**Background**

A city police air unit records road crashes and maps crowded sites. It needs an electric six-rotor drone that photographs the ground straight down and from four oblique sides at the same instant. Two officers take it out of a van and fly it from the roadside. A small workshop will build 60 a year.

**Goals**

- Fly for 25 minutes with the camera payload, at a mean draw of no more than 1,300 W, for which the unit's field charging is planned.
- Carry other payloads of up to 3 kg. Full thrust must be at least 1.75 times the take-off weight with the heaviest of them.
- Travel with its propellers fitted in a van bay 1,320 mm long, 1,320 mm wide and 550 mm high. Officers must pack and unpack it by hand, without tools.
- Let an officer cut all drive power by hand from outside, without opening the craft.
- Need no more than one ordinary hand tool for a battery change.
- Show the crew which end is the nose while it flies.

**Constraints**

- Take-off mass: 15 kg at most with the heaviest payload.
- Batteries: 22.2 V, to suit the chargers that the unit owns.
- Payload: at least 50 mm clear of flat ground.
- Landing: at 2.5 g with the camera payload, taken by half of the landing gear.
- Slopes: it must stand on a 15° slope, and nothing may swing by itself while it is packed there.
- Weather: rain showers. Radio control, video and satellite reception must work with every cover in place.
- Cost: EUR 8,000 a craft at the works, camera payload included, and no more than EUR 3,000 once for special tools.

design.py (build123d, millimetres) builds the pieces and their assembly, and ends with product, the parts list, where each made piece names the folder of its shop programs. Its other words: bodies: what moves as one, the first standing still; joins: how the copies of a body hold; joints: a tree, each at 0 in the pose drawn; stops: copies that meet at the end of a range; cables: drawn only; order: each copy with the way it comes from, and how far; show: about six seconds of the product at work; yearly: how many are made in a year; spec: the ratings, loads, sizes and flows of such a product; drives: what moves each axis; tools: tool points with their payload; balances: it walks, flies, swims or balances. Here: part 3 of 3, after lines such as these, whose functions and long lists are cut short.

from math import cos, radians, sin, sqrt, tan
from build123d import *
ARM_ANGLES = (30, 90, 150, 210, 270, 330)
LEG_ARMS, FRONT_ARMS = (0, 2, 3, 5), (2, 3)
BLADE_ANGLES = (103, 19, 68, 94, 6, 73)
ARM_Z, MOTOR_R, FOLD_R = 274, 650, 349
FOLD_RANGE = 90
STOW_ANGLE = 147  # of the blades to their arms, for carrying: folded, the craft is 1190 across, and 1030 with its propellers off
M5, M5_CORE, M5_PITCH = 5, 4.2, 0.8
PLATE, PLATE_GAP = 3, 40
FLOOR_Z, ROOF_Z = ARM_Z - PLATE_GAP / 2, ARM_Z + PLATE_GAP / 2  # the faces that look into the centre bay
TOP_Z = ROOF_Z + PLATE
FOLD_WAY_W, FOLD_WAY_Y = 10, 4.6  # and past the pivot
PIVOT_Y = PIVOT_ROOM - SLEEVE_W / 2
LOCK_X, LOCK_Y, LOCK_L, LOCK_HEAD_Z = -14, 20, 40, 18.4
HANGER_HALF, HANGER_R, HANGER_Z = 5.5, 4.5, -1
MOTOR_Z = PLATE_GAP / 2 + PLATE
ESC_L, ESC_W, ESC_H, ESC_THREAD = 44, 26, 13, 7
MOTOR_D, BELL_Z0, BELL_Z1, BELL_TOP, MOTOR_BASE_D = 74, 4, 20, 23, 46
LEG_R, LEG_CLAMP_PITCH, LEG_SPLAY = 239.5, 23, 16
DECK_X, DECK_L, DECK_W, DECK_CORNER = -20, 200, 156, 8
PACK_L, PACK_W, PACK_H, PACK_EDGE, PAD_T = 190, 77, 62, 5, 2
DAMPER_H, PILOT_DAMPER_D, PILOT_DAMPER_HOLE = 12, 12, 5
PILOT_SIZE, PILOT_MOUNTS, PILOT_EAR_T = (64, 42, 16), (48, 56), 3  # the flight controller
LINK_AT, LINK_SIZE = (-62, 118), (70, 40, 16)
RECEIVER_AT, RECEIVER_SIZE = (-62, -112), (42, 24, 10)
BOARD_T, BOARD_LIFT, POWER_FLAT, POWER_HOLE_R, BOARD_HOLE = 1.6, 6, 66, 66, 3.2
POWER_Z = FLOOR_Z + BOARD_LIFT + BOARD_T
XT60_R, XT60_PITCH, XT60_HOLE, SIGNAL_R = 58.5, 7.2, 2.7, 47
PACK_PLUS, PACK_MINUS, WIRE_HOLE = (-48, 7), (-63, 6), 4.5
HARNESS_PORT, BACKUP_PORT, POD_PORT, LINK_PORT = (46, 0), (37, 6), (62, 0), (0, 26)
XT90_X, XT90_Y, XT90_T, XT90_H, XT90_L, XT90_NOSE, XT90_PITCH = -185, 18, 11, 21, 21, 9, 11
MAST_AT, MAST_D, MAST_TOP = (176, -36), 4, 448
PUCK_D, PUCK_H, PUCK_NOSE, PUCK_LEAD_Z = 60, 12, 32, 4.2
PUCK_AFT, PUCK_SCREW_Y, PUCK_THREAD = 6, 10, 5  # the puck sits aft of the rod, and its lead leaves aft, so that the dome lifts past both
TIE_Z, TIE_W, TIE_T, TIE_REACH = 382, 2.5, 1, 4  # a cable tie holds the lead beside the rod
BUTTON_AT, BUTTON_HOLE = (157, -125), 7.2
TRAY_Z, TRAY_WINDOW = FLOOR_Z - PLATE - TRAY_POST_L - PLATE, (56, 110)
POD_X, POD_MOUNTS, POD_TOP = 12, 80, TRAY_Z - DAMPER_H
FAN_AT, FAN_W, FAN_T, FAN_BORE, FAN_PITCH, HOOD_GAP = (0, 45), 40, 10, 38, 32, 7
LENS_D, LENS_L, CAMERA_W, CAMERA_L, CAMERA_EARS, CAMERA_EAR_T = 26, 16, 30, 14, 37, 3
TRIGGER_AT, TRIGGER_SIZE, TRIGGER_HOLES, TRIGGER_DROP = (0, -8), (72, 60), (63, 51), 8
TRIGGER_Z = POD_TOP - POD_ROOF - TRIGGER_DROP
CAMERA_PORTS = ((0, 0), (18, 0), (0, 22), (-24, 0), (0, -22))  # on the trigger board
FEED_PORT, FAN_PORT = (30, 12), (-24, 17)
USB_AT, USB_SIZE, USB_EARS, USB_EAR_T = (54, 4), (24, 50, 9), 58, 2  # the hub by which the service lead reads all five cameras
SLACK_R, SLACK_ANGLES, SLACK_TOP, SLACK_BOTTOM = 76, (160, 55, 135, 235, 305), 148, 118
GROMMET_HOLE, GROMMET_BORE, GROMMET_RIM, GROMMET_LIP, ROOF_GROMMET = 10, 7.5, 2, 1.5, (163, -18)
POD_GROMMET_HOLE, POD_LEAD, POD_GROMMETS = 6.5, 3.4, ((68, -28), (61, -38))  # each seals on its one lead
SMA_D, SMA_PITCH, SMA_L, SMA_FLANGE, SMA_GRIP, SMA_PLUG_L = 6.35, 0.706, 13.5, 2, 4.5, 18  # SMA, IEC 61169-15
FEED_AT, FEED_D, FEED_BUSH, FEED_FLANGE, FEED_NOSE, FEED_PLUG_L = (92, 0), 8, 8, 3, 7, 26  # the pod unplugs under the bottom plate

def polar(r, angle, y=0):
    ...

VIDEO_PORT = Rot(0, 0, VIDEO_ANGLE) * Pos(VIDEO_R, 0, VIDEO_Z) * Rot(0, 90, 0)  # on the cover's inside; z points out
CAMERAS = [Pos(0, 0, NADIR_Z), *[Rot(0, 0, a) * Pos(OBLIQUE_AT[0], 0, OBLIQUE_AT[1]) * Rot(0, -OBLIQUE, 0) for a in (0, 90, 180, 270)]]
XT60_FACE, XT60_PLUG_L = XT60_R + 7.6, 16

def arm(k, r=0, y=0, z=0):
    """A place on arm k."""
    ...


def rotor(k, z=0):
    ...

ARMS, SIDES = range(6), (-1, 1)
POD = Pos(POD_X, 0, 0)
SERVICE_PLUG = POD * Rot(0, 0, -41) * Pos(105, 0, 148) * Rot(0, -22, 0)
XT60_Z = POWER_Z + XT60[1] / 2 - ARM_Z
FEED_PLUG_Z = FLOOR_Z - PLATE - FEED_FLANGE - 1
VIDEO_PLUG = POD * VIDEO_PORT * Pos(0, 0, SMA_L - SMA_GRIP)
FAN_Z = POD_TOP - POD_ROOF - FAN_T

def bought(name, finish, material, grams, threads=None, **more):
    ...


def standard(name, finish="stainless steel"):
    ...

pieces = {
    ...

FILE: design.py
    "Lead tie": bought("cable tie 2.5 x 100", "black plastic", "nylon", 0.2, flexible=True),
    "Mast dowel": standard("ISO2338 2x6"),
    "Clinch nut": standard("CLINCH M5", "zinc steel"),
    "Pivot nut": standard("ISO10511 M4", "blackened steel"),
    "Dowel screw": standard("ISO4762 M3x6"),
    "Fan screw": standard("TAPPING 2.9x16"),
    "Board nut": standard("ISO10511 M3"),
    "Insert": standard("INSERT M3x6", "brass"),
    "Board screw": standard("ISO7380 M3x16"),
    "Leg screw": standard("ISO4762 M3x10", "blackened steel"),
    "Pod screw": standard("ISO4762 M3x40"),
    "Propeller screw": standard("ISO10642 M3x25", "blackened steel"),
    "Puck screw": standard("ISO7380 M3x6"),
    **{name: standard("TAPPING 2.9x9.5") for name in ("Camera screw", "Trigger screw", "Hub screw", "Holder screw")},
    **{name: standard("ISO4762 M3x12") for name in ("Clamp screw", "Saddle screw", "Pinch screw", "Motor screw")},
    **{name: standard("ISO10642 M3x8") for name in ("Top screw", "Motor plate screw", "Deck screw")},
    **{name: standard("ISO7380 M3x8") for name in ("Bottom screw", "Post screw", "Tray screw", "Controller screw", "Mount screw")},
}


def some(name, first, last=None):
    return [f"{name}-{i}" for i in range(first, (last or first) + 1)]


def of(name, k, each=1, after=0):
    """The copies of a piece that belong to arm k."""
    return some(name, after + k * each + 1, after + (k + 1) * each)


def one(name, k):
    return f"{name}-{k + 1}"


def propeller_of(k):
    return one("Propeller CW" if k % 2 else "Propeller CCW", k // 2)


def motor_of(k):
    return [one("Motor stator", k), one("Motor winding", k), *of("Motor bearing", k, 2)]


def point(place):
    return [round(v, 3) for v in place.position]


def way(k, x, y, z=0):
    """A direction on arm k."""
    return [round(v, 5) for v in (*polar(x, ARM_ANGLES[k], y), z)]


bodies, joints, stops, drives, joins = {"frame": []}, [], [], [], []
# Five turns take the wing screw out of its nut. It is then lifted clear of the tongue, which the joint counts as further turns
LOCK_FREE, LOCK_OUT = 40 * 360, 50 * 360
SPIN = [-1 if k % 2 else 1 for k in ARMS]
# The rotors' turns to two angles on their arms: across, with which one arm folds alone, and stowed, with which all fold together
ACROSS, STOW = ([SPIN[k] * (ARM_ANGLES[k] + angle - BLADE_ANGLES[k]) % 180 for k in ARMS] for angle in (90, STOW_ANGLE))
for k in ARMS:
    n, tube, root = k + 1, one("Outer tube", k), one("Root tube", k)
    caps, bases = of("Clamp cap", k, 4), of("Clamp base", k, 4)
    band = [one("Marker sleeve", FRONT_ARMS.index(k))] if k in FRONT_ARMS else []
    bodies[f"arm {n}"] = [tube, *band, one("Outer liner", k), one("Outer hinge", k), *of("Pivot bush", k, 2), *of("Pinch screw", k, 3)[1:], caps[3], bases[3], *of("Clamp screw", k, 8)[6:],
                          one("Motor bracket", k), one("Motor plate", k), *of("Motor plate screw", k, 4), *of("Motor screw", k, 4), *motor_of(k),
                          one("Speed controller", k), one("Controller screw", k), one("Dowel screw", k)]
    bodies[f"propeller {n}"] = [one("Motor bell", k), one("Propeller spacer", k), propeller_of(k), one("Propeller cap", k), *of("Propeller screw", k, 4)]
    bodies[f"wing screw {n}"] = [one("Wing screw", k), one("Lock cone", k)]
    joints += [
        {"name": f"lock {n}", "type": "screw", "on": "frame", "moves": f"wing screw {n}", "at": point(arm(k, FOLD_R + LOCK_X, LOCK_Y)), "axis": [0, 0, 1],
         "pitch": M5_PITCH, "range": [0, LOCK_OUT], "comes_out": True},
        {"name": f"fold {n}", "type": "hinge", "on": "frame", "moves": f"arm {n}", "at": point(arm(k, FOLD_R, PIVOT_Y)), "axis": [0, 0, -1], "range": [0, FOLD_RANGE],
         "after": {f"lock {n}": LOCK_FREE, f"rotor {n}": ACROSS[k], f"rotor {(k - 1) % 6 + 1}": ACROSS[k - 1]},
         "holds_by": [of("Pivot bush", k, 2)[1], one("Inner hinge", k)]},
        {"name": f"rotor {n}", "type": "hinge", "on": f"arm {n}", "moves": f"propeller {n}", "at": point(rotor(k)), "axis": [0, 0, SPIN[k]]},
    ]
    stops += [{"joint": f"fold {n}", "at": at, "between": [one("Outer hinge", k), one("Inner hinge", k)]} for at in (0, FOLD_RANGE)]
    # 250 rpm/V gives 0.038 N m an ampere. Hover: 19 N at 3100 rpm and 0.49 N m. Full throttle: 42 N at 1.1 N m and 30 A; 4800 rpm on fresh packs.
    drives.append({"joint": f"rotor {n}", "by": [one("Motor stator", k), one("Motor bell", k)], "rated": 0.73, "peak": 1.1, "speed": 28800})
    joins += [[root, fitting, "clamp"] for fitting in (*caps[:3], *bases[:3], one("Inner hinge", k))]
    joins += [[tube, fitting, "clamp"] for fitting in (caps[3], bases[3], one("Outer hinge", k), one("Motor bracket", k))]
    joins += [[sleeve, tube, "glue"] for sleeve in band] + [[bush, one("Outer hinge", k), "press"] for bush in of("Pivot bush", k, 2)]
    # epoxy carries the thrust's 13 N m through each socket of the fold, at under 1 MPa of shear
    joins += [[root, one(name, k), "glue"] for name in ("Inner hinge", "Inner liner", "Root collar")] + [[tube, one(name, k), "glue"] for name in ("Outer hinge", "Outer liner")]
    joins += [[one("Clinch nut", k), one("Inner hinge", k), "press"], [one("Arm socket", k), "Power board-1", "solder"]]
    joins.append([one("Arm plug", k), one("Arm socket", k), "press"])  # XT plugs hold by their sprung contacts, and pull out by hand
for i, k in enumerate(LEG_ARMS):
    joins += [[one("Root tube", k), fitting, "clamp"] for fitting in (one("Leg bracket", i), *of("Clamp cap", i, 2, after=24))]
    joins += [[one("Leg", i), one("Leg bracket", i), "clamp"], [one("Foot", i), one("Leg", i), "press"]]
for i in range(2):
    joins += [[one("Battery plug", i), one("Battery socket", i), "press"]]
    joins += [[one("Battery strap", i), held, "tie"] for held in ("Battery deck-1", *some("Battery", 1, 2))]
joins += [["Battery pad-1", "Battery deck-1", "glue"], ["Pod gasket-1", "Pod bowl-1", "glue"]]
joins += [["Mast seat-1", "Mast-1", "glue"], ["Mast ferrule-1", "Mast-1", "glue"], ["Mast dowel-1", "Mast base-1", "press"], ["Lead tie-1", "Mast-1", "tie"]]
joins += [["Dome seal-1", "Dome-1", "glue"], *[[spacer, "Dome seal-1", "press"] for spacer in some("Dome spacer", 1, 4)]]
joins += [[window, "Pod bowl-1", "glue"] for window in some("Lens window", 1, 5)] + [[strip, "Top plate-1", "glue"] for strip in some("Edge strip", 1, 3)]
joins += [["Grommet-1", "Top plate-1", "snap"], *[[grommet, "Pod cover-1", "snap"] for grommet in some("Pod grommet", 1, 2)]]
joins += [[damper, held, "snap"] for damper in some("Controller damper", 1, 4) for held in ("Top plate-1", "Flight controller-1")]
joins += [[damper, "Payload tray-1", "snap"] for damper in some("Pod damper", 1, 4)]
# These two stick on foam tape, and peel off for changing
joins += [["Video link-1", "Top plate-1", "glue"], ["Receiver-1", "Top plate-1", "glue"]]
# The clinch nuts hold by the metal that flows into their undercuts, and the wing screws draw them onto their seats.
# The inserts are knurled, and melted in
joins += [[insert, "Pod bowl-1", "press"] for insert in some("Insert", 1, 4)]
# Screws in metal threads go in with medium thread locker, and the lock cones with a permanent one; those with lock nuts and the crew's
# wing, dome and mast screws go in dry. None is listed as glued

# ---- Order of assembly
UP, DOWN = [0, 0, 1], [0, 0, -1]


def put(copies, side=None, travel=40):
    return {"put": [copies] if isinstance(copies, str) else copies, **({"from": side, "travel": travel} if side else {})}


def outer_steps(k):
    bushes, outward = of("Pivot bush", k, 2), way(k, 1, 0)
    band = [put(one("Marker sleeve", FRONT_ARMS.index(k)), outward, 120)] if k in FRONT_ARMS else []
    return [put(one("Outer hinge", k)), put(bushes[0], UP), put(bushes[1], DOWN), put(one("Outer liner", k), outward), put(one("Outer tube", k), outward), *band,
            put(of("Clamp base", k, 4)[3], DOWN), put(of("Clamp cap", k, 4)[3], UP), put(of("Clamp screw", k, 8)[6:], UP),
            put(one("Motor bracket", k), outward), put(of("Pinch screw", k, 3)[1:], way(k, 0, 1)),
            put(one("Motor plate", k), UP), put(of("Motor plate screw", k, 4), UP), put([*motor_of(k), one("Motor bell", k)], UP), put(of("Motor screw", k, 4), DOWN),
            put(one("Speed controller", k), outward, 60), put(one("Controller screw", k), way(k, 0, 1)), put(one("Dowel screw", k), way(k, 0, -1))]


def arm_steps(k):
    """A whole arm is built and wired on the bench: its leads go through from the root, and plug into the speed controller."""
    inward, springs = way(k, -1, 0), of("Disc spring", k, 2)
    steps = [put(one("Inner hinge", k)), put(one("Clinch nut", k), DOWN), put(one("Inner liner", k), inward, 55), put(one("Root tube", k), inward),
             put(of("Pinch screw", k, 3)[0], way(k, 0, 1)), put(one("Root collar", k), inward)]
    if k in LEG_ARMS:
        i, along_leg = LEG_ARMS.index(k), way(k, sin(radians(LEG_SPLAY)), 0, -cos(radians(LEG_SPLAY)))
        steps += [put(one("Leg bracket", i), DOWN), put(of("Clamp cap", i, 2, after=24), UP), put(of("Saddle screw", i, 4), UP),
                  put(one("Leg", i), along_leg), put(one("Leg screw", i), way(k, 0, 1)), put(one("Foot", i), along_leg)]
    return steps + [put(f"@outer {k + 1}", way(k, 1, 0)), put(one("Pivot pin", k), UP, 45), put(springs[0], DOWN), put(springs[1], DOWN), put(one("Pivot nut", k), DOWN),
                    put(f"@lock {k + 1}", UP, 45)]


def root_steps(k):
    """The plate's holes place the three bases; the arm is laid in them, drawn out to its collar, capped, and plugged in while the bay is open."""
    return [put(of("Clamp base", k, 4)[:3], UP), put(of("Bottom screw", k, 6), DOWN),
            {"group": f"outer {k + 1}", "steps": outer_steps(k)}, {"group": f"lock {k + 1}", "steps": [put(one("Wing screw", k)), put(one("Lock cone", k), DOWN, 45)]},
            {"group": f"whole arm {k + 1}", "steps": arm_steps(k)}, put(f"@whole arm {k + 1}", UP, 320),
            put(of("Clamp cap", k, 4)[:3], UP), put(of("Clamp screw", k, 8)[:6], UP), put(one("Arm plug", k), way(k, 1, 0), 15)]


def camera_steps(i):
    back = [round(v, 5) for v in Plane(CAMERAS[i]).z_dir]
    return [put(one("Lens window", i), [-v for v in back]), put(one("Camera", i), back, 50), put(of("Camera screw", i, 2), back, 40)]


FORWARD, VIDEO_OUT = [-1, 0, 0], [round(v, 5) for v in Plane(VIDEO_PORT).z_dir]
order = [
    put("Bottom plate-1"), put("Pod socket-1", DOWN), put("Socket nut-1", UP), put([*some("Dome post", 1, 4), *some("Frame post", 1, 4)], UP), put(some("Post screw", 1, 8), DOWN), put(some("Board spacer", 1, 4), UP),
    {"group": "power", "steps": [put("Power board-1"), put(some("Arm socket", 1, 6), UP)]}, put("@power", UP), put(some("Board screw", 1, 4), UP), put(some("Board nut", 1, 4), DOWN),
    {"group": "sockets", "steps": [put("Socket holder-1"), put(some("Battery socket", 1, 2), FORWARD), put(some("Holder screw", 1, 4), FORWARD)]},
    put("@sockets", UP), put(some("Holder screw", 5, 6), DOWN),
    *[step for k in ARMS for step in root_steps(k)],
    {"group": "cover", "steps": [put("Pod cover-1"), put(some("Pod grommet", 1, 2), UP), put("Video socket-1", [-v for v in VIDEO_OUT], 15), put("Video nut-1", VIDEO_OUT, 15),
                                 put(some("Standoff", 1, 4), UP), put(some("Mount screw", 1, 4), DOWN, 60), put(["Fan-1", "Trigger board-1", "USB hub-1"], DOWN, 60),
                                 put([*some("Fan screw", 1, 4), *some("Trigger screw", 1, 4), *some("Hub screw", 1, 2)], DOWN, 60)]},
    {"group": "tray", "steps": [put("Payload tray-1"), put(some("Tray post", 1, 8), UP), put(some("Tray screw", 9, 16), DOWN), put(some("Pod damper", 1, 4), UP)]},
    {"group": "pod", "steps": [put("Pod bowl-1"), put(some("Insert", 1, 4), UP), *[step for i in (1, 2, 3, 4, 0) for step in camera_steps(i)], put("Pod gasket-1", UP), put("@cover", UP),
                               put("@tray", UP), put(some("Pod washer", 1, 4), UP, 70), put(some("Mount screw", 5, 8), UP, 70), put(some("Pod screw", 1, 4), UP, 120),
                               put("Service plug-1", UP, 20)]},
    put("@pod", DOWN), put(some("Tray screw", 1, 8), UP), put("Pod plug-1", DOWN, 10), put("Video plug-1", VIDEO_OUT, 10),
    {"group": "mast foot", "steps": [put("Mast base-1"), put("Mast dowel-1", DOWN)]},
    {"group": "roof", "steps": [put("Top plate-1"), put("Grommet-1", UP), put(some("Edge strip", 1, 3), UP), put(some("Controller damper", 1, 4), UP),
                                put(some("Frame post", 5, 10), UP), put("@mast foot", UP), put(some("Post screw", 9, 15), DOWN),
                                put("Arming button-1", DOWN), put("Button nut-1", UP), put(["Video link-1", "Receiver-1"], UP), put("Flight controller-1", UP)]},
    put("@roof", UP), put([*some("Top screw", 1, 36), *some("Post screw", 16, 19), *some("Holder screw", 7, 8)], UP),
    put("Battery deck-1", UP), put(some("Deck screw", 1, 6), UP), put("Battery pad-1", UP), put(some("Battery", 1, 2), UP), {"put": some("Battery strap", 1, 2), "in_place": "tied"},
    put(some("Battery plug", 1, 2), FORWARD, 12),
    {"group": "canopy", "steps": [put("Dome-1"), put("Dome seal-1", DOWN), put(some("Dome spacer", 1, 4), DOWN)]}, put("@canopy", UP, 130), put(some("Dome screw", 1, 4), UP),
    {"group": "mast", "steps": [put("Mast-1"), put("Mast ferrule-1", DOWN), put("Mast seat-1", UP), put("Satellite puck-1", UP), put(some("Puck screw", 1, 2), DOWN)]},
    put("@mast", UP), put("Mast screw-1", [1, 0, 0], 15), {"put": ["Lead tie-1"], "in_place": "tied"},
    put(some("Propeller spacer", 1, 6), UP), put([propeller_of(k) for k in ARMS], UP), put(some("Propeller cap", 1, 6), UP), put(some("Propeller screw", 1, 24), UP),
]


# ---- Cables
def run(body, d, corners, place=Pos()):
    """The points of a cable along straight runs, with a bend of over three diameters at each corner."""
    corners = [(place * Pos(*c)).position for c in corners]
    ways = [(b - a).normalized() for a, b in zip(corners, corners[1:])]
    spots = [(corners[0], ways[0])]
    for corner, before, after in zip(corners[1:], ways, ways[1:]):
        lead = 3.3 * d * tan(radians(before.get_angle(after)) / 2)
        spots += [(corner - before * lead, before), (corner + after * lead, after)]
    return [[body, [round(v, 2) for v in spot], [round(v, 4) for v in heading]] for spot, heading in [*spots, (corners[-1], ways[-1])]]


def cable(d, colour, *runs):
    return {"d": d, "finish": f"{colour} plastic", "through": [spot for part in runs for spot in part]}

def lead(d, colour, corners, place=Pos()):
    return cable(d, colour, run("frame", d, corners, place))


# Rails and who is on them
#   22.2 V   two 6S 16 Ah packs in parallel, 10 AWG through the XT90 plugs to the power board: 55 A in hover, 180 A in a burst of full thrust.
#            Each pack has its own protection board. Pulling the two plugs cuts every drive.
#   motors   each on its own 40 A speed controller: 14 AWG pair from an XT60 socket, 30 A at most; a signal pair; three phase leads.
#            They have no brakes or encoders: the controllers commutate and brake by back-EMF.
#   5 V 2 A  twice: two converters on the power board, each behind its own 1.5 A fuse and on its own lead, feed the flight controller's two inputs,
#            and through it receiver, satellite puck and arming button. The harness also carries the six motor signals, the camera trigger and
#            the readings of current and voltage; the second lead brings the middle camera's exposure signal, by which each shot gets its position.
#            The arming button, and the stop switch of the radio control, cut the motor signals.
#   12 V 3 A converter on the power board, behind a 3 A fuse: the video link (1 A fuse), and by the pod's plug (2 A fuse) the trigger board,
#            five cameras and the fan. No fault on this rail reaches the 5 V rails.
#   USB      the pod's orange service lead powers the hub, and reads the five cameras' stores with the pod shut.
# Signal pairs, the harness and the leads of radios, puck and pod have several cores in one sheath, and are drawn without their small plugs;
# those on the power board go in with silicone grease. Each arm's three leads lie in one braid, which slides in the fold's liners
ARM_LEAD, PACK_LEAD, PHASE_LEAD, SIGNAL_LEAD, CORE = 3.4, 5, 2.5, 2, 1.2
cables = []
for k in ARMS:
    swing, board = (-38 if k < 3 else 38), POWER_Z - ARM_Z  # the loop in the centre bay gives the 20 that a fold takes
    for d, colour, z, start in ((SIGNAL_LEAD, "white", 4.2, [(SIGNAL_R, 0, board), (SIGNAL_R, 0, 4.2), (92, 0, 4.2)]),
                                (ARM_LEAD, "black", 0.6, [(x, -XT60_PITCH / 2, XT60_Z) for x in (XT60_FACE + XT60_PLUG_L, 92)]),
                                (ARM_LEAD, "red", -3.4, [(x, XT60_PITCH / 2, XT60_Z) for x in (XT60_FACE + XT60_PLUG_L, 92)])):
        cables.append(cable(d, colour, run("frame", d, [*start, (107, swing, z), (126, swing, z), (141, 0, z), (FOLD_R - 70, 0, z), (FOLD_R - 30, FOLD_WAY_Y, z), (FOLD_R - 1, FOLD_WAY_Y, z)], arm(k)),
                            run(f"arm {k + 1}", d, [(FOLD_R + 1, FOLD_WAY_Y, z), (FOLD_R + 30, FOLD_WAY_Y, z), (FOLD_R + 70, 0, z), (MOTOR_R - ESC_L / 2, 0, z)], arm(k))))
    for y in (-3.5, 0, 3.5):
        loop = [(sqrt((MOTOR_BASE_D / 2) ** 2 - y * y), y, MOTOR_Z + 2), (40, y, MOTOR_Z + 2), (40, y, HANGER_Z), (ESC_L / 2, y, HANGER_Z)]
        cables.append(cable(PHASE_LEAD, "black", run(f"arm {k + 1}", PHASE_LEAD, loop, arm(k, MOTOR_R))))

PACK_FRONT, LOOP_X, LOOP_Y = DECK_X - PACK_L / 2, XT90_X - XT90_L - 18, XT90_Y + 34
for colour, z, rise_x, pack_z, (pad_x, pad_y), over in (("red", ARM_Z + XT90_PITCH / 2, -180, 361, PACK_PLUS, 286), ("black", ARM_Z - XT90_PITCH / 2, -169, 350, PACK_MINUS, 279)):
    for s in SIDES:
        pin, loop, pad = s * XT90_Y, s * LOOP_Y, s * pad_y
        cables += [
            lead(PACK_LEAD, colour, [(XT90_X - XT90_L, pin, z), (LOOP_X, pin, z), (LOOP_X, loop, z), (rise_x, loop, z), (rise_x, loop, pack_z), (PACK_FRONT, loop, pack_z)]),
            lead(PACK_LEAD, colour, [(XT90_X + XT90_L, pin, z), (-138, pin, z), (-100, pad, over), (pad_x, pad, over), (pad_x, pad, POWER_Z)]),
        ]

PILOT_BACK, PILOT_SIDE, PILOT_Z = PILOT_SIZE[0] / 2, PILOT_SIZE[1] / 2, TOP_Z + DAMPER_H + PILOT_SIZE[2] / 2
LINK_BACK, LINK_FRONT, LINK_Z = LINK_AT[0] + LINK_SIZE[0] / 2, LINK_AT[0] - LINK_SIZE[0] / 2, TOP_Z + LINK_SIZE[2] / 2
TRIGGER_FACE, USB_FACE, CAMERA_BACK = TRIGGER_Z - BOARD_T, TRIGGER_Z - USB_SIZE[2], LENS_L + CAMERA_L
FEED_GROMMET, SERVICE_GROMMET = POD_GROMMETS


def on_trigger(port, z=TRIGGER_FACE):
    return TRIGGER_AT[0] + port[0], TRIGGER_AT[1] + port[1], z


def on_camera(i, x, y, out=0):
    """A point on a camera's back, or that far behind it."""
    return point(CAMERAS[i] * Pos(x, y, CAMERA_BACK + out))


def service_loop(i, out):
    """The far corners of a camera's service loop, for the lead that lies that far outside its middle one."""
    return [(*polar(SLACK_R + out, SLACK_ANGLES[i]), z) for z in (SLACK_TOP + out, SLACK_BOTTOM - out)]


cables += [
    # harness and second supply, from the power board to the flight controller
    lead(4, "grey", [(PILOT_BACK, 0, PILOT_Z), (68, 0, PILOT_Z), (68, 0, 289), (*HARNESS_PORT, 276), (*HARNESS_PORT, POWER_Z)]),
    lead(2.4, "red", [(PILOT_BACK, 5, PILOT_Z), (68, 5, PILOT_Z), (68, 5, 289), (*BACKUP_PORT, 280), (*BACKUP_PORT, POWER_Z)]),
    # satellite puck
    lead(3, "black", [(MAST_AT[0] + PUCK_AFT + PUCK_NOSE, MAST_AT[1], MAST_TOP + PUCK_LEAD_Z), (230, MAST_AT[1], MAST_TOP + PUCK_LEAD_Z), (230, MAST_AT[1], 428),
                      (MAST_AT[0], MAST_AT[1] + TIE_REACH, TIE_Z + 16), (MAST_AT[0], MAST_AT[1] + TIE_REACH, TIE_Z - 12), (*ROOF_GROMMET, 340), (*ROOF_GROMMET, 282),
                      (80, 9, 282), (80, 9, PILOT_Z), (PILOT_BACK, 9, PILOT_Z)]),
    # arming button
    *[lead(CORE, colour, [(*BUTTON_AT, TOP_Z - 19), (*BUTTON_AT, 264), (125, -125, 264), (88, -105, 286), (74, -7, 286), (74, -7, PILOT_Z), (PILOT_BACK, -7, PILOT_Z)], Pos(s, s, 0))
      for s, colour in ((-0.9, "black"), (0.9, "white"))],
    # receiver
    lead(2.4, "black", [(RECEIVER_AT[0] + RECEIVER_SIZE[0] / 2, RECEIVER_AT[1], TOP_Z + 5), (5, RECEIVER_AT[1], TOP_Z + 5), (5, -60, PILOT_Z), (5, -PILOT_SIDE, PILOT_Z)]),
    # video link: data, supply, and the video lead to the pod's socket
    lead(2.4, "black", [(LINK_BACK, LINK_AT[1] + 8, LINK_Z), (12, LINK_AT[1] + 8, LINK_Z), (12, 60, PILOT_Z), (12, PILOT_SIDE, PILOT_Z)]),
    lead(2.4, "red", [(*LINK_PORT, POWER_Z), (*LINK_PORT, 287), (0, 78, 287), (0, 84, LINK_Z + 3), (-8, LINK_AT[1] - 8, LINK_Z), (LINK_BACK, LINK_AT[1] - 8, LINK_Z)]),
    lead(1.8, "black", [(LINK_FRONT, LINK_AT[1], LINK_Z), (-112, LINK_AT[1], LINK_Z), (-85, 50, LINK_Z + 3), (-85, 49, 288), (-130, 47, 289), (-172, 60, 289), (-200, 60, 288),
                        (-205, 58, 254), (-185, 44, 225), (-158, 38, 202), point(VIDEO_PLUG * Pos(0, 0, SMA_PLUG_L + 14)), point(VIDEO_PLUG * Pos(0, 0, SMA_PLUG_L))]),
    # the pod's feed, from the power board to its socket
    lead(POD_LEAD, "black", [(*POD_PORT, POWER_Z), (*POD_PORT, 276), (*FEED_AT, 276), (*FEED_AT, FLOOR_Z - PLATE + FEED_BUSH)]),
    # in the pod: feed, service lead, video from the middle camera, and that camera's exposure signal
    lead(POD_LEAD, "black", [(FEED_AT[0] - POD_X, FEED_AT[1], FEED_PLUG_Z - FEED_PLUG_L), (FEED_AT[0] - POD_X, FEED_AT[1], 212), (*FEED_GROMMET, 196), (*FEED_GROMMET, 136),
                             on_trigger(FEED_PORT, 136), on_trigger(FEED_PORT)], POD),
    lead(POD_LEAD, "orange", [(USB_AT[0], USB_AT[1] - 20, USB_FACE), (USB_AT[0], USB_AT[1] - 20, 143), (*SERVICE_GROMMET, 143), (*SERVICE_GROMMET, 190),
                              point(POD.inverse() * SERVICE_PLUG * Pos(0, 0, 45)), point(POD.inverse() * SERVICE_PLUG)], POD),
    lead(1.8, "black", [point(VIDEO_PORT * Pos(0, 0, -SMA_FLANGE)), point(VIDEO_PORT * Pos(0, 0, -14)), (-66, 18, 134), (45, 18, 134), (45, 18, 116), on_camera(0, -7, 7, 25), on_camera(0, -7, 7)], POD),
    lead(CORE, "yellow", [on_trigger((4, 0)), on_trigger((4, 0), SLACK_TOP + 4), *service_loop(0, 4), on_camera(0, 4, 0, 14), on_camera(0, 4, 0)], POD),
    *[lead(CORE, colour, [on_trigger(FAN_PORT), on_trigger(FAN_PORT, 150), (-30, FAN_AT[1], 150), (-30, FAN_AT[1], FAN_Z + 2), (-FAN_W / 2, FAN_AT[1], FAN_Z + 2)], POD * Pos(0, s, 0))
      for s, colour in ((-1, "black"), (1, "red"))],
]
# each camera has ground, shutter and 12 V from the trigger board, and a USB lead to the hub
for i, port in enumerate(CAMERA_PORTS):
    for colour, aside in (("black", -2), ("white", 0), ("red", 2)):
        drop = [on_trigger((port[0] + aside, port[1]), z) for z in (TRIGGER_FACE, SLACK_TOP + aside)]
        cables.append(lead(CORE, colour, [*drop, *service_loop(i, aside), on_camera(i, aside, 0, 14), on_camera(i, aside, 0)], POD))
    socket = (USB_AT[0], USB_AT[1] - 12 + 8 * i)
    cables.append(lead(2.4, "grey", [(*socket, USB_FACE), (*socket, 130 + 4 * i), *service_loop(i, -5), on_camera(i, 0, -7, 20), on_camera(i, 0, -7)], POD))


def every(joint, values):
    return {f"{joint} {k + 1}": value for k, value in zip(ARMS, values)}


product = {
    "name": "Police hexacopter",
    "yearly": 60,
    "pieces": pieces,
    "bodies": bodies,
    "joins": joins,
    "joints": joints,
    "stops": stops,
    "drives": drives,
    "tools": [{"on": "Payload tray-1", "at": [POD_X, 0, TRAY_Z], "payload_kg": 3}],
    "balances": True,  # it flies; at rest it stands on its legs
    "cables": cables,
    "order": order,
    "show": [
        {"move": every("rotor", [2160 + angle for angle in STOW]), "seconds": 3},
        {"move": every("lock", [LOCK_FREE] * 6), "seconds": 0.6},
        {"move": every("fold", [FOLD_RANGE] * 6), "seconds": 1.2},
        {"move": every("fold", [0] * 6), "seconds": 1.2},
        {"move": every("lock", [0] * 6), "seconds": 0.5},
    ],
    "spec": {
        "grams": 11000,
        "size": [None, None, 476],
        "volts": 22.2, "watts": 1300, "run_hours": 0.42,
        "loads": [
            {"on": "Motor plate-5", "newtons": 45, "way": UP, "at": point(rotor(4))},  # one rotor's full thrust
            {"on": "Foot-1", "newtons": 140, "way": UP},  # a landing at 2.5 g on two legs
        ],
    },
}
